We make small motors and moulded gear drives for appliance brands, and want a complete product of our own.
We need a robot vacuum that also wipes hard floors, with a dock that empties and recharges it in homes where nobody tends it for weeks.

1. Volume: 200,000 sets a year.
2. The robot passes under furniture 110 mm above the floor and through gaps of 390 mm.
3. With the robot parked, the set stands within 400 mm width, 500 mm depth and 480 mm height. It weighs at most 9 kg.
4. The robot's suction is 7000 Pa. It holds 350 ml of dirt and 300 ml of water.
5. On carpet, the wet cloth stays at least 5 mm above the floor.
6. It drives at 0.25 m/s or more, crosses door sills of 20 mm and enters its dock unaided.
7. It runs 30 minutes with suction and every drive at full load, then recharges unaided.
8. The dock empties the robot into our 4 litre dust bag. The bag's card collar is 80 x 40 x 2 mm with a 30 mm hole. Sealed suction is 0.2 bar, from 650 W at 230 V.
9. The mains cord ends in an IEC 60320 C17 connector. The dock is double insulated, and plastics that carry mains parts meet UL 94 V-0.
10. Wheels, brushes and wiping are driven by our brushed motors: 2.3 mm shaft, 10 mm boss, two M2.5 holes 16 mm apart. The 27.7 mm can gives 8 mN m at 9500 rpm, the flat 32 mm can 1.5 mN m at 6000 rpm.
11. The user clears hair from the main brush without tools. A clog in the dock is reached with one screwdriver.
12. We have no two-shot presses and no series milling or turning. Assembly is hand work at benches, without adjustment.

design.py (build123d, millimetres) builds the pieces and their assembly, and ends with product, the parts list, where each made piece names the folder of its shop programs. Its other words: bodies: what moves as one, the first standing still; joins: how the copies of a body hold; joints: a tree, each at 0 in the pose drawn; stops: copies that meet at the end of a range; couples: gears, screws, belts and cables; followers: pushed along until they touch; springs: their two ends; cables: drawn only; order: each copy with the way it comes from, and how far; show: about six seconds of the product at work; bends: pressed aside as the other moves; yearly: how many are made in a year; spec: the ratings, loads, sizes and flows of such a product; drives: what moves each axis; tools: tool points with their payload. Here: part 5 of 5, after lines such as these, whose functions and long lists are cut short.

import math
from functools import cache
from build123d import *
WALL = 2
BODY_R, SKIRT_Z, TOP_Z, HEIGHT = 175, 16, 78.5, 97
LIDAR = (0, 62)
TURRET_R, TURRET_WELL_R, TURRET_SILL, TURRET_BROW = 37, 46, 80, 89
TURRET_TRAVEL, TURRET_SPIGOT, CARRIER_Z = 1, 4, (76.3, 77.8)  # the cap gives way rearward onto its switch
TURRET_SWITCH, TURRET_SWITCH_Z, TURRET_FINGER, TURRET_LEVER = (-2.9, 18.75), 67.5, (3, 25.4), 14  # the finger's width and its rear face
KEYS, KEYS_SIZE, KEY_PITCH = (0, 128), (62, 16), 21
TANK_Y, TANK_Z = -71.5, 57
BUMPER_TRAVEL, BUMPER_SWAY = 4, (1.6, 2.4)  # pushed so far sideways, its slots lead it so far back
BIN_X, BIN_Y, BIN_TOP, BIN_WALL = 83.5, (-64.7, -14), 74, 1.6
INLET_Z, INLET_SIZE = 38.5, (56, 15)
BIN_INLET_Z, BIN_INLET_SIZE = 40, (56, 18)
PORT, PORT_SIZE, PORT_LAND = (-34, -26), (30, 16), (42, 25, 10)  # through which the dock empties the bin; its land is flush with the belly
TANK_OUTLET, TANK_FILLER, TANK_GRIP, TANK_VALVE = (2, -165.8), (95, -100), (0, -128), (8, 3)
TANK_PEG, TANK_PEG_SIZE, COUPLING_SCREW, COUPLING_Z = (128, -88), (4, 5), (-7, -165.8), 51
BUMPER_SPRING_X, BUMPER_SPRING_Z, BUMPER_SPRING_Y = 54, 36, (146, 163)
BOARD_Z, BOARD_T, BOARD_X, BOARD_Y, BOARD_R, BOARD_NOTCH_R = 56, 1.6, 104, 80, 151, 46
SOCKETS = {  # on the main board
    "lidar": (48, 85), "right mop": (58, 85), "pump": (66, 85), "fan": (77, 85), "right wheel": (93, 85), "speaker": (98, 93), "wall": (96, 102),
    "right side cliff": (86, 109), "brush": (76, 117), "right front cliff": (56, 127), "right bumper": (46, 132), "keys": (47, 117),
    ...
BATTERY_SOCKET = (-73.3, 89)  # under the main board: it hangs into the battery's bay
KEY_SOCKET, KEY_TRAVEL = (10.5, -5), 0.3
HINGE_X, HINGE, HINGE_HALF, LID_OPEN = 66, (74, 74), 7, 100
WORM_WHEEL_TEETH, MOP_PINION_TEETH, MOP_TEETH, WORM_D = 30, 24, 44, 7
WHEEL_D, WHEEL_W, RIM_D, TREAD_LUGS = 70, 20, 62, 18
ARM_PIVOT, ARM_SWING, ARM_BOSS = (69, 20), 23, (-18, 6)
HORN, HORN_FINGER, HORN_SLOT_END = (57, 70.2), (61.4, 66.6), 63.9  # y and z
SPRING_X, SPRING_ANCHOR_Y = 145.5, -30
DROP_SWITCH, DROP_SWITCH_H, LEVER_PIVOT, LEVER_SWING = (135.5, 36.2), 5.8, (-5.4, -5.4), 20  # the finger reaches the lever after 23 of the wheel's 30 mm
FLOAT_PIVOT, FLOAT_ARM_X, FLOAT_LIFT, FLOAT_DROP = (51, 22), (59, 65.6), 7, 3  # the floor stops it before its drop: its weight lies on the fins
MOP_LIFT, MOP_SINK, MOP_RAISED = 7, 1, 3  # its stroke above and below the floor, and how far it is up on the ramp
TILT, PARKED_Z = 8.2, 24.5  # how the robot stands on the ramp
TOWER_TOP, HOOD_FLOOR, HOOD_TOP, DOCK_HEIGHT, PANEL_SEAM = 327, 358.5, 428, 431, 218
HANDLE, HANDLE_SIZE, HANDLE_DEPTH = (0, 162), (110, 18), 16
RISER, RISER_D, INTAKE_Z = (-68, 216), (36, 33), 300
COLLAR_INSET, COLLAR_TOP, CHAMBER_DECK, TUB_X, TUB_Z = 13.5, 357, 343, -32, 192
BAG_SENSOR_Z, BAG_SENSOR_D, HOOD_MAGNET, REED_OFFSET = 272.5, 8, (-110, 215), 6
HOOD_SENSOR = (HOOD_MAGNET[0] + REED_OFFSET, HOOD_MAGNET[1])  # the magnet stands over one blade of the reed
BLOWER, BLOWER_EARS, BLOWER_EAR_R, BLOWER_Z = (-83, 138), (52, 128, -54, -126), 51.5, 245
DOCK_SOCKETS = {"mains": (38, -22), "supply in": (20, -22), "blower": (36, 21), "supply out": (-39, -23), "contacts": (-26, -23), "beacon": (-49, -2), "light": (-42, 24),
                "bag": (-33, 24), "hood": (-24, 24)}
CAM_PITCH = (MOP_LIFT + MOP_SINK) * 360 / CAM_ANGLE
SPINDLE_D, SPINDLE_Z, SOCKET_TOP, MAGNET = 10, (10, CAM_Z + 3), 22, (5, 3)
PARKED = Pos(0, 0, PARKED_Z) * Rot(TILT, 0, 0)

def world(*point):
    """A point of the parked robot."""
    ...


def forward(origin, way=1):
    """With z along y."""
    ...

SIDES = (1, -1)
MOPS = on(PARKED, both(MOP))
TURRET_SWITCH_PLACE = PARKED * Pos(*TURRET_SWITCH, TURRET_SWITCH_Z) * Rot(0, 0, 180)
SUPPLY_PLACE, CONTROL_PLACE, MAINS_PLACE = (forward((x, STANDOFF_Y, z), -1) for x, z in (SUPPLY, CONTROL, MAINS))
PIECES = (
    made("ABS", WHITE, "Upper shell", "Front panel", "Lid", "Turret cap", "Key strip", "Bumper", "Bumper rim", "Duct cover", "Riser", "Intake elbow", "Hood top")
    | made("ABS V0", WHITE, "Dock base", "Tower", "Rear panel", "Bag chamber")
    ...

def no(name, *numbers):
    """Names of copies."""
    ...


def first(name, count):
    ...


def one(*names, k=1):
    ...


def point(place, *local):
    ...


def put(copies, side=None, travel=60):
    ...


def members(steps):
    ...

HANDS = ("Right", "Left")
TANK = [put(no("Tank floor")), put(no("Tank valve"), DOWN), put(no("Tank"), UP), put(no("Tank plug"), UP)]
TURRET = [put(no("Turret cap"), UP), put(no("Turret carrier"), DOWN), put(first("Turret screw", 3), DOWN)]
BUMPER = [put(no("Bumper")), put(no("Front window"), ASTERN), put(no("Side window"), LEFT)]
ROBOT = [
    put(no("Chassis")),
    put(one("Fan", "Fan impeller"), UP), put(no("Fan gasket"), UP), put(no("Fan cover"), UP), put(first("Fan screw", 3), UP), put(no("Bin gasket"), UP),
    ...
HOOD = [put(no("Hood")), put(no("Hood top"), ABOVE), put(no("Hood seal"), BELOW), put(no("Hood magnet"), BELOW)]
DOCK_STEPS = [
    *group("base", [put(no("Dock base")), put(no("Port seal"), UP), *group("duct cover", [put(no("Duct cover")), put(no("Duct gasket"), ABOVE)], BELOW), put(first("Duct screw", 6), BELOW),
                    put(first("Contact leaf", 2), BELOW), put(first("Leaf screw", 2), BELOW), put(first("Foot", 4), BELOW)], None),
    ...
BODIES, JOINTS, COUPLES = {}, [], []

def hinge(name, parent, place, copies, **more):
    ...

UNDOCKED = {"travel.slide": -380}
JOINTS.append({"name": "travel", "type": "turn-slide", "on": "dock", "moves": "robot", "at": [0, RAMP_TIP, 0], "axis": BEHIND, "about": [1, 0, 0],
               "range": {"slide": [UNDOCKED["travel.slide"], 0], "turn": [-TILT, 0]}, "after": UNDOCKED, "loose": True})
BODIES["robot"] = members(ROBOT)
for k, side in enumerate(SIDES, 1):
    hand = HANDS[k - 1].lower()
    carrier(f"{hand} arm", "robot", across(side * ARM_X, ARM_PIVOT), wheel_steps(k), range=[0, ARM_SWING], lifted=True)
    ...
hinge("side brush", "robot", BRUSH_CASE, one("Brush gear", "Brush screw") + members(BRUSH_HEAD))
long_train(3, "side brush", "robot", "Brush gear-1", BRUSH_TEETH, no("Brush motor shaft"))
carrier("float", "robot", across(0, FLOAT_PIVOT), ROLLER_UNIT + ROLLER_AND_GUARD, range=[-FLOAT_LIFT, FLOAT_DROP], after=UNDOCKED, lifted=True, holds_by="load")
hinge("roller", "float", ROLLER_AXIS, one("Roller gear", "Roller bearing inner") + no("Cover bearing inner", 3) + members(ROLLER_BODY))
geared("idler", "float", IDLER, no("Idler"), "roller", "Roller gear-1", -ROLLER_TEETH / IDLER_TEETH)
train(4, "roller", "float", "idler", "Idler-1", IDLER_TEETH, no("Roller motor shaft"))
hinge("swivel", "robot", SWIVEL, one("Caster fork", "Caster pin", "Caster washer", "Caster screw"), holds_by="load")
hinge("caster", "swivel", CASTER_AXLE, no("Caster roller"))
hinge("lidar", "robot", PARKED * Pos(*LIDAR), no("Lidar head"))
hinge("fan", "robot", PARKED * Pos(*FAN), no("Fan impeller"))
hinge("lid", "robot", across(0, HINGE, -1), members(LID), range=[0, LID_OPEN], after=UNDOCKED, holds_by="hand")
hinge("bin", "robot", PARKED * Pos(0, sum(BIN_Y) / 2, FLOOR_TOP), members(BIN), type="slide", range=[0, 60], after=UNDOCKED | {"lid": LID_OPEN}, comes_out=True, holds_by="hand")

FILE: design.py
hinge("tank", "robot", PARKED * Pos(*TANK_GRIP, TANK_Z), members(TANK), type="slide", range=[0, 40], after=UNDOCKED | {"lid": LID_OPEN}, comes_out=True, holds_by="hand")
hinge("turret", "robot", PARKED * forward((*LIDAR, TURRET_SILL), -1), members(TURRET), type="slide", range=[0, TURRET_TRAVEL], holds_by=one("Turret lever", "Turret switch"))  # the lever's spring returns the cap
hinge("turret lever", "robot", TURRET_SWITCH_PLACE * Pos(*LEVER_PIVOT), no("Turret lever"), range=[TURRET_LEVER - LEVER_SWING, TURRET_LEVER])
# Hit at a flank, the bumper also sways by up to 1.6 mm in its slots, which lead it back; only its way back is a joint
hinge("bumper", "robot", PARKED * forward((0, BODY_R, BUMPER_SPRING_Z), -1), members(BUMPER) + no("Bumper rim") + first("Rim screw", 6), type="slide", range=[0, BUMPER_TRAVEL])
# The strip lies on the three switches and tips onto the one under the finger
hinge("keys", "robot", PARKED * Pos(*KEYS, TOP_Z), no("Key strip") + first("Key plunger", 3), type="slide", range=[-KEY_TRAVEL, 0], after=UNDOCKED,
      holds_by=one("Key plunger", "Key switch", k=2))  # the switches' domes hold the keys up
hinge("dock fan", "dock", Pos(*BLOWER), no("Blower rotor"))
hinge("hood", "dock", Pos(*HANDLE, HOOD_TOP), members(HOOD), type="slide", range=[0, 60], loose=True)
for body, taken in reversed(list(BODIES.items())):  # a copy moves with the last body that names it
    for other in list(BODIES)[: list(BODIES).index(body)]:
        BODIES[other] = [c for c in BODIES[other] if c not in taken]


def pairs(kind, *lists):
    return [[a, b, kind] for left, right in lists for a, b in zip(left * (len(right) if len(left) == 1 else 1), right)]


def each(kind, a, b, count=2):
    return pairs(kind, (first(a, count), first(b, count)))


def handed(kind, piece, *others):
    """Joins of the right and left piece to the copies 1 and 2 of others."""
    return [[f"{hand} {piece}-1", f"{other}-{k}", kind] for k, hand in enumerate(HANDS, 1) for other in others]


def single(kind, piece, *others):
    return [[f"{piece}-1", other if other[-1].isdigit() else f"{other}-1", kind] for other in others]


JOINS = [
    *single("glue", "Dock base", "Riser", *first("Foot", 4)), *single("snap", "Port seal", "Dock base"), *single("glue", "Duct cover", "Duct gasket"), *single("rests", "Dock base", "Ramp extension"),
    *single("glue", "Tower", "Light pipe", "Beacon window"), *single("glue", "Light pipe", "Status light"), *single("glue", "Intake elbow", "Riser", "Bag chamber", "Collar gasket"),
    *single("press", "Blower mount", "Blower housing", "Blower"), *single("glue", "Blower cap", "Blower gasket"), *single("press", "Blower cap", "Blower filter"),
    *single("press", "Blower housing", "Exhaust filter"), *single("glue", "Bag chamber", "Bag sensor", "Hood sensor"),
    *single("rests", "Bag chamber", "Dust bag"), *single("glue", "Hood", "Hood top", "Hood seal", "Hood magnet"),
    *single("glue", "Lid", *first("Lid hinge", 2)), *single("glue", "Bumper", "Side window", "Front window"), *single("weld", "Tank", "Tank floor"), *single("press", "Tank", "Tank plug"),
    *single("press", "Tank floor", "Tank valve"),
    *[[sensor, "Chassis-1", "snap"] for sensor in first("Cliff sensor", 4)], *single("glue", "Chassis", "Speaker", "Bin gasket", "Suction boot"),
    *single("snap", "Bin flap", "Bin"), *single("weld", "Bin lid", "Bin handle"),
    *single("glue", "Fan", "Fan gasket"), *single("snap", "Bin", "Bin lid"), *single("glue", "Filter", "Filter gasket"), *single("solder", "Key board", *first("Key switch", 3)),
    *pairs("press", (first("Pinion", 4), [*first("Wheel motor shaft", 2), "Brush motor shaft-1", "Roller motor shaft-1"])),
    *handed("press", "wheel case", "Axle bearing outer", "Arm rod"), *handed("press", "wheel cover", "Cover bearing outer"),
    *single("press", "Right wheel case", *no("Gear pin", 1, 2)), *single("press", "Left wheel case", *no("Gear pin", 3, 4)), *single("press", "Brush case", *no("Gear pin", 5, 6), "Brush bush-2"),
    *each("press", "Axle", "Wheel"), *each("press", "Axle", "Wheel gear"), *each("overmould", "Tyre", "Wheel"),
    *each("press", "Axle", "Axle bearing inner"), *each("press", "Axle", "Cover bearing inner"),
    *single("press", "Caster fork", "Caster pin"), *single("press", "Brush cover", "Brush bush"), *single("overmould", "Side brush", "Brush hub", *first("Tuft", 3)),
    *single("press", "Roller case", "Cluster pin", "Roller bearing outer"), *single("press", "Roller cover", "Idler pin", "Cover bearing outer-3"),
    *single("press", "Roller gear", "Roller bearing inner", "Cover bearing inner-3"), *single("glue", "Roller tube", "Roller drive end"),
    *single("press", "Roller tube", "Roller idle end"),  # a light push fit that carries no torque; the bearing cap keeps it in
    *single("overmould", "Roller sleeve", "Roller tube"),
    *single("press", "Roller housing", *first("Float pin", 2)), *single("snap", "Roller guard", "Roller housing"), *single("glue", "Roller guard", "Floor lip"),
    *handed("press", "mop case", "Mop bearing outer", "Worm wheel pin"), *handed("press", "mop cover", "Cap bearing outer"), *handed("press", "mop gear", "Mop bearing inner", "Cam cap"),
    *each("press", "Cam cap", "Cap bearing inner"), *each("overmould", "Mop spindle", "Magnet"), *each("press", "Mop spindle", "Cross pin"),
    *each("press", "Mop disc", "Disc pin"), *each("magnet", "Magnet", "Disc pin"), *each("glue", "Mop disc", "Hook tape"),
    *each("press", "Mop disc", "Mop pad"),  # the hub only centres the pad; the hook tape holds and turns it
]


def drive(joint, by, rated, peak, speed):
    return {"joint": joint, "by": by, "rated": rated, "peak": peak, "speed": speed}


# The 385 gives 8 mN m at 9500 rpm and 30 mN m at its driver's current limit; the 500 gives 1.5 and 6 mN m at 6000 rpm.
DRIVES = [
    *[drive(f"{hand} wheel", one("Wheel motor", "Wheel motor shaft", k=k), 0.33, 0.8, 490) for k, hand in ((1, "right"), (2, "left"))],  # 53.9 : 1, 0.3 m/s
    *[drive(f"{hand} mop motor", one("Mop motor", "Mop worm", k=k), 0.008, 0.03, 57000) for k, hand in ((1, "right"), (2, "left"))],  # 55 : 1 to the pad: 0.2 N m at 170 rpm
    drive("side brush", one("Brush motor", "Brush motor shaft"), 0.04, 0.15, 900),  # 39.8 : 1
    drive("roller", one("Roller motor", "Roller motor shaft"), 0.05, 0.15, 7700),  # 7.33 : 1
    drive("lidar", one("Lidar base", "Lidar head"), 0.004, 0.012, 1800),
    drive("fan", one("Fan", "Fan impeller"), 0.009, 0.02, 210000),  # 35000 rpm
    drive("dock fan", one("Blower", "Blower rotor"), 0.12, 0.4, 180000),  # 30000 rpm
]


# ---------------------------------------------------------------- cables and hoses
def cable(d, *points, body="robot", last=None, finish="black rubber"):
    """A smooth run through points of one body; its last point may lie on another."""
    spots = [Vector(*(world(*p) if body == "robot" else p)) for p in points]
    chords = [(b - a).normalized() for a, b in zip(spots, spots[1:])]
    ways = [(a + b).normalized() for a, b in zip(chords, chords[1:])]
    beyond = lambda chord, neighbour: chord * 2 * chord.dot(neighbour) - neighbour
    ways = [beyond(chords[0], ways[0]), *ways, beyond(chords[-1], ways[-1])]
    bodies = [body] * (len(points) - 1) + [last or body]
    return {"d": d, "finish": finish, "through": [[b, [round(v, 2) for v in p], [round(v, 3) for v in w]] for b, p, w in zip(bodies, spots, ways)]}


def pair(d, *points, **more):
    """A red and a black lead, side by side along one run, which part to terminals 2 mm apart; red is on pin 1, the plus."""
    side, leads = Vector(1, 0, 0), ([], [])
    for k, (body, spot, way) in enumerate(cable(d, *points, **more)["through"], 1):
        off = 0.55 * d if 1 < k < len(points) else 1
        side = (side - Vector(*way) * side.dot(Vector(*way))).normalized()
        for lead, hand in zip(leads, SIDES):
            lead.append([body, [round(v, 2) for v in Vector(*spot) + side * hand * off], way])
    return [{"d": d, "finish": f"{colour} rubber", "through": lead} for colour, lead in zip(("black", "red"), leads)]


def socket(name, aside=0):
    return SOCKETS[name][0] + aside, SOCKETS[name][1], BOARD_Z + BOARD_T + 0.4


def dock_socket(name, aside=0):
    return point(CONTROL_PLACE, DOCK_SOCKETS[name][0] + aside, DOCK_SOCKETS[name][1], BOARD_T + 0.4)


# A cable is a sleeve with all the cores of its socket; a pair is two single leads.
# Robot, 14.4 V, 7.2 A: the pack (protection, thermistor) through a 10 A plug and the 10 A fuse; charged at 1 A by the LT3652HV from the two plates ("charge").
#   Suction fan, 2.8 A: its own driver, with speed and tacho lines ("fan").
#   Wheel, mop and roller motors, 0.73 A: one DRV8870 each, limited to 2.75 A, on plugs of 3 A ("right wheel", "left wheel", "right mop", "left mop", "roller").
#   Side brush motor: DRV8870, limited to 0.5 A ("brush"). The controller stops all bridges at a key, a drop switch or a cliff,
#   and one bridge when its wheel's encoder stands still or the shunt of its roller, mop or brush shows a jam.
# Robot, 5 V, 2 A: TPS54202, fed from the pack through a switch that the middle key closes and the controller holds or drops, or else from the dock.
#   Navigation computer with Wi-Fi, 0.4 A; lidar with its motor, 0.4 A, serial line ("lidar"); pump, 0.2 A, AO3400A ("pump"); speaker, PAM8302A ("speaker").
# Robot, 3.3 V, 0.8 A: AMS1117. Controller and gyroscope; Hall encoders and drop switches (the wheels' sockets), four cliff sensors, two bumper barriers,
#   two homing sensors, the turret's switch, wall, carpet and obstacle sensor and the key board, each on inputs through the socket of its name.
# Dock, 230 V, class II: inlet ("mains"), T5A fuse, varistor and X2 capacitor with its bleeder, then the supply ("supply in") and, through a 16 A relay, the blower, 2.8 A ("blower").
# Dock, 20 V, 2 A: the supply ("supply out") feeds the contact leaves through a resettable fuse and a shunt ("contacts").
# Dock, 5 V, 2 A: TPS54202. Controller, relay coil, beacon ("beacon"), status light ("light") and bag sensor ("bag"); the hood's reed is in the coil's line ("hood").
CABLES = [
    cable(3, (*BATTERY_SOCKET, BOARD_Z - 0.4), (*BATTERY_SOCKET, 34), (-73.3, 78, 18), (-73.3, 66, 28), (-72.5, 66, 38), (-68, 68, 45)),  # long enough to plug in with the pack beside its bay
    cable(2.4, socket("fan"), (79, 78, 68), (87, 48, 68), (96, -58, 54), (86, -72, 49), (71, -76, 45), (52, -84, 43), (41, -87, 42.55), (35, -87, 42.55), (27.5, -90.8, 42)),
    *pair(1, socket("roller"), (-56, 78, 67), (-53, 66, 63), (-47, 50, 64), (-41, 25, 70), (-42, 25, 54.5), last="float"),
    *pair(0.8, socket("brush"), (75, 132, 67), (72.9, 133.6, 53)),
    *pair(0.8, socket("pump"), (69, 82, 65), (78, 73, 68), (84, 54, 67), (90, -55, 59), (91, -73, 53), (91, -117, 52), (78.8, -133.9, 38)),
    cable(2.4, socket("right wheel", -2), (87, 71, 70), (87, 50.6, 46.5), last="right arm"),
    cable(0.8, socket("right wheel", 3.75), (100, 79, 68), (119, 47, 68), (131, 34, 67), (135.5, 33.3, 62.3), finish="red rubber"),
    cable(0.8, socket("right wheel", 6.25), (103, 79, 68), (121, 47, 70), (132, 34.5, 70), (140.5, 33.3, 62.3)),
    *pair(1, socket("right mop"), (56, 63, 71), (75, 28, 62), (91, -17, 60), (99, -42, 54), (107, -48.5, 47.6)),
    cable(1.4, socket("right side cliff"), (94, 105, 65), (116, 88, 62), (139, 72, 61), (149.6, 58, 61), (155.5, 30, 60), (157.3, 11, 44), (157.3, 8, 28.2)),
    cable(1.4, socket("right front cliff"), (51, 137, 62), (41, 138, 28.2)),
    cable(1.4, socket("right bumper"), (48, 140, 63), (43.7, 151, 43)),
    cable(1.4, socket("charge", 1), (-67, 116, 69), (-8, 106, 58), (37, 106, 30), (41.6, 105.5, 17.3)),
    cable(2.4, socket("left wheel", -2), (-90, 79, 67), (-86.5, 67, 69), (-87, 50.6, 46.5), last="left arm"),  # both wheel sockets have the motor on their left four pins
    cable(0.8, socket("left wheel", 3.75), (-92, 85.5, 68), (-101, 80, 69), (-119, 47, 68), (-130.5, 33.3, 62.3), finish="red rubber"),

    cable(0.8, socket("left wheel", 6.25), (-90, 87, 70), (-103, 81, 71), (-121, 47, 70), (-131, 35, 68), (-135.5, 33.3, 62.3)),
    *pair(1, socket("left mop"), (-62, 54, 69), (-98, 33, 68), (-96, -8, 67), (-100, -42, 61), (-107, -48.5, 47.6)),
    cable(1.4, socket("left side cliff"), (-104, 92, 65), (-120, 84, 63), (-139, 72, 61), (-149.6, 58, 61), (-155.5, 30, 60), (-157.3, 11, 44), (-157.3, 8, 28.2)),
    cable(1.4, socket("left front cliff"), (-52, 136, 63), (-41, 138, 28.2)),
    cable(1.4, socket("left bumper"), (-48, 140, 63), (-43.7, 151, 43)),
    cable(1.4, socket("charge", -1), (-97, 123, 60), (-49, 108, 36), (-41.6, 105.5, 17.3)),
    cable(2.4, socket("lidar"), (45, 82, 65), (33.5, 73, 68.5)),
    cable(1.6, socket("obstacle"), (-33, 145, 70), (-26, 145, 49), (-12, 148.3, 46)),
    cable(1.4, socket("wall"), (103, 100, 66), (121, 89, 65), (140, 72, 64), (150, 57.5, 64), (155.5, 48, 58), (155, 45, 50.2)),
    cable(1.4, socket("carpet"), (-88, 124, 60), (-73, 104, 41), (-60, 112, 29), (-67.3, 120, 23.5)),
    cable(2.4, socket("keys"), (46, 113, 66), (36, 104, 69), (0, 101.5, 69.5), (-24, 101.5, 69.5), (-31.5, 109, 69.5), (-24, 116.5, 69.5), (0, 113, 69.5), (8.5, 116, 69.5), (10.5, 122.5, 69.3)),  # its loop lets the shell stand aside
    *[cable(1.4, socket(f"{hand} homing"), (side * 13, 143, 63), (side * 21, 152, 62), (side * 25, 157.5, 50.8)) for hand, side in (("right", 1), ("left", -1))],
    cable(0.7, socket("turret", -0.6), (-33.5, 102.5, 63.5), (-42.5, 84, 65), (-42.5, 52, 67), (-28.5, 19, 68), (-14, 10, 70), (-2, 9.5, 70.4), (2.1, 15, 70.4), finish="red rubber"),
    cable(0.7, socket("turret", 0.6), (-32.5, 101.5, 63.5), (-41.5, 84, 65), (-41.5, 52, 67), (-27.5, 20, 68), (-14, 11.5, 70), (-6, 11, 70.4), (-2.9, 15, 70.4)),
    *pair(0.7, socket("speaker"), (105, 91, 66.5), (122, 84, 67), (139, 72, 67), (149.7, 58, 67), (156, 30, 66), (160, -26, 58), (159.9, -38.1, 47.2)),
    # Silicone hoses 2.5 x 4, stretched over their spigots; drawn as cords that end at the spigots' tips
    cable(4, (*TANK_OUTLET, COUPLING_Z - 6.2), (6, -165.5, 34), (18, -164, 30.5), (38.8, -157.9, 34), finish="clear"),  # tank to pump
    cable(4, (38.8, -157.9, 44), (20, -162.5, 45), (0, -159.3, 46), (-24, -154, 48), (-47, -147, 49), (-62, -143, 26.2), finish="clear"),  # pump to the left mop
    cable(4, (62.9, -140.6, 46), (97, -130, 38), (104, -129, 26.2), finish="clear"),  # pump to the right mop
    cable(4, dock_socket("mains"), (73, 216, 90), (78, 238.5, 66), body="dock"),
    cable(3.4, dock_socket("supply in"), (42, 219, 92), (33, 236.3, 72), body="dock"),
    cable(4, dock_socket("blower"), (58, 217, 157), (0, 203, 152), (-36, 180, 166), (-53, 158, 205), (-54.4, 154.5, 236), (-54.4, 154.5, 250), (-56, 153.6, 260), body="dock"),
    cable(2.6, dock_socket("supply out"), (-20, 219, 92), (-33, 236.3, 72), body="dock"),
    cable(1.6, dock_socket("contacts", 1.2), (10, 229, 106), (22, 217, 76), (30, 213, 34), (30, 198, 22), (30, 170, 17), (33, 110, 19), (35, 88, 28.5), body="dock"),
    cable(1.6, dock_socket("contacts", -1.2), (7, 226, 104), (20, 221, 72), (29, 217, 34), (27.5, 198, 18), (28, 170, 14), (14, 116, 16), (0, 100, 17), (-26, 94, 19), (-35, 88, 28.5), body="dock"),
    cable(2, dock_socket("beacon"), (-18, 228, 130), (-6, 216, 104), (0, 203.2, 97), body="dock"),
    *pair(0.8, dock_socket("light"), (-16, 220, 161), (-42, 170, 168), (-44, 104, 190), (-38, 80, 208), (-7.2, 72.2, 219.5), body="dock"),
    cable(1.6, dock_socket("bag"), (-8, 232, 162), (-38, 226, 184), (-45, 226, 240), (-45.5, 222, 264), (-40.9, 216, BAG_SENSOR_Z), body="dock"),
    *pair(0.8, dock_socket("hood"), (0, 234, 165), (-60, 244, 186), (-104, 224, 250), (*HOOD_SENSOR, CHAMBER_DECK - WALL - 4.2), body="dock"),
]

MOP_RATIO = WORM_WHEEL_TEETH * MOP_TEETH / MOP_PINION_TEETH
ROLLED = lambda mm: round(math.degrees(mm / (WHEEL_D / 2)))


def mopping(height, turns=0):
    """The pads so far above the floor: the motors run backward to lift them, and forward to lower and then turn them."""
    cam = round((height - MOP_RAISED) * 360 / CAM_PITCH, 1)
    motor = round((cam - 360 * turns) * MOP_RATIO)
    return {"right lift": cam, "left lift": -cam, "right mop motor": motor, "left mop motor": motor}


def driving(back):
    """The robot so far behind its parking place, on the ramp or on the floor."""
    return {"travel.slide": -back, "right wheel": ROLLED(back), "left wheel": -ROLLED(back)}


product = {
    "name": "Robot vacuum and mop with emptying dock",
    "yearly": 200000,
    "pieces": PIECES,
    "bodies": {"dock": [], **BODIES},
    "joins": JOINS,
    "joints": JOINTS,
    "couples": COUPLES,
    "followers": [{"joint": f"{hand.lower()} drop lever", "between": [f"Drop lever-{k}", f"{hand} wheel cover-1"], "toward": -1} for k, hand in enumerate(HANDS, 1)]
    + [{"joint": "turret lever", "between": one("Turret lever", "Turret carrier"), "toward": -1}],
    "drives": DRIVES,
    "stops": [
        *[{"joint": f"{hand.lower()} arm", "at": angle, "between": [f"{hand} wheel cover-1", stop]} for k, hand in enumerate(HANDS, 1) for angle, stop in ((0, "Chassis-1"), (ARM_SWING, "Chassis-1"))],
        {"joint": "float", "at": FLOAT_DROP, "between": one("Roller housing", "Bottom cover")},
        {"joint": "float", "at": -FLOAT_LIFT, "between": one("Roller housing", "Chassis")},
        {"joint": "keys", "at": -KEY_TRAVEL, "between": one("Key plunger", "Key switch", k=2)},
        {"joint": "bin", "at": 0, "between": one("Bin", "Chassis")},
        {"joint": "tank", "at": 0, "between": one("Tank floor", "Upper shell")},
        *[{"joint": "turret", "at": end, "between": one("Turret carrier", "Upper shell")} for end in (0, TURRET_TRAVEL)],
        {"joint": "lid", "at": 0, "between": one("Lid", "Upper shell")},
        {"joint": "lid", "at": LID_OPEN, "between": one("Lid hinge", "Front panel")},
        *[{"joint": "bumper", "at": end, "between": one("Bumper rim", "Chassis")} for end in (0, BUMPER_TRAVEL)],
    ],
    "springs": [
        *[{"copy": f"Wheel spring-{k}", "from": ["robot", world(side * SPRING_X, SPRING_ANCHOR_Y, HORN[1])], "to": [f"{HANDS[k - 1].lower()} arm", world(side * SPRING_X, *HORN)]} for k, side in enumerate(SIDES, 1)],
        *[{"copy": f"Bumper spring-{k}", "from": ["robot", world(side * BUMPER_SPRING_X, BUMPER_SPRING_Y[0], BUMPER_SPRING_Z)],
           "to": ["bumper", world(side * BUMPER_SPRING_X, BUMPER_SPRING_Y[1], BUMPER_SPRING_Z)]} for k, side in enumerate(SIDES, 1)],
        *[{"copy": f"Mop spring-{k}", "from": [f"{HANDS[k - 1].lower()} mop", point(mop, 0, 0, 50)], "to": [f"{HANDS[k - 1].lower()} lift", point(mop, 0, 0, SPINDLE_Z[1] + MOP_RAISED)]} for k, mop in enumerate(MOPS, 1)],
    ],
    "bends": [
        *[[f"Contact leaf-{k}", f"Charging plate-{k}"] for k in (1, 2)], one("Suction boot", "Roller housing"), *[[tuft, "Dock base-1"] for tuft in first("Tuft", 3)],
        *[one("Port seal", piece) for piece in ("Chassis", "Roller guard", "Roller housing", "Floor lip", "Roller sleeve")],
    ],
    "cables": CABLES,
    "tools": [{"on": "Bin-1", "at": world(0, sum(BIN_Y) / 2, INLET_Z), "payload_kg": 0.45}],  # a full bin and a full tank
    "order": [*DOCK_STEPS, {"group": "robot", "steps": ROBOT}, put(["@robot"]) | {"path": [[0, 0, 14], [0, -400, 0]]}],
    "show": [
        {"move": {**mopping(MOP_LIFT), "lidar": 360, "dock fan": 1440}, "seconds": 0.8},
        {"move": {**driving(60), "lidar": 720}, "seconds": 0.6},
        {"move": {**driving(380), "travel.turn": -TILT, "lidar": 1800}, "seconds": 1.8},
        {"move": {**mopping(0), "lidar": 2160}, "seconds": 0.6},
        {"move": {**mopping(0, 2), "side brush": 720, "roller": 2880, "fan": 3600, "lidar": 3600}, "seconds": 2.4, "steady": True},
    ],
    "spec": {
        "size": [None, None, DOCK_HEIGHT], "grams": 7700, "volts": 230, "watts": 650,
        "flows": [
            {"of": "air", "bar": 0.07, "in": world(0, 2, 42), "out": world(0, -30, BIN_INLET_Z), "bore": 10},  # roller to bin
            {"of": "air", "bar": 0.2, "in": world(*PORT, 10), "out": [TUB_X + 20, RISER[1], INTAKE_Z], "bore": 14},  # bin flap to bag
        ],
    },
}
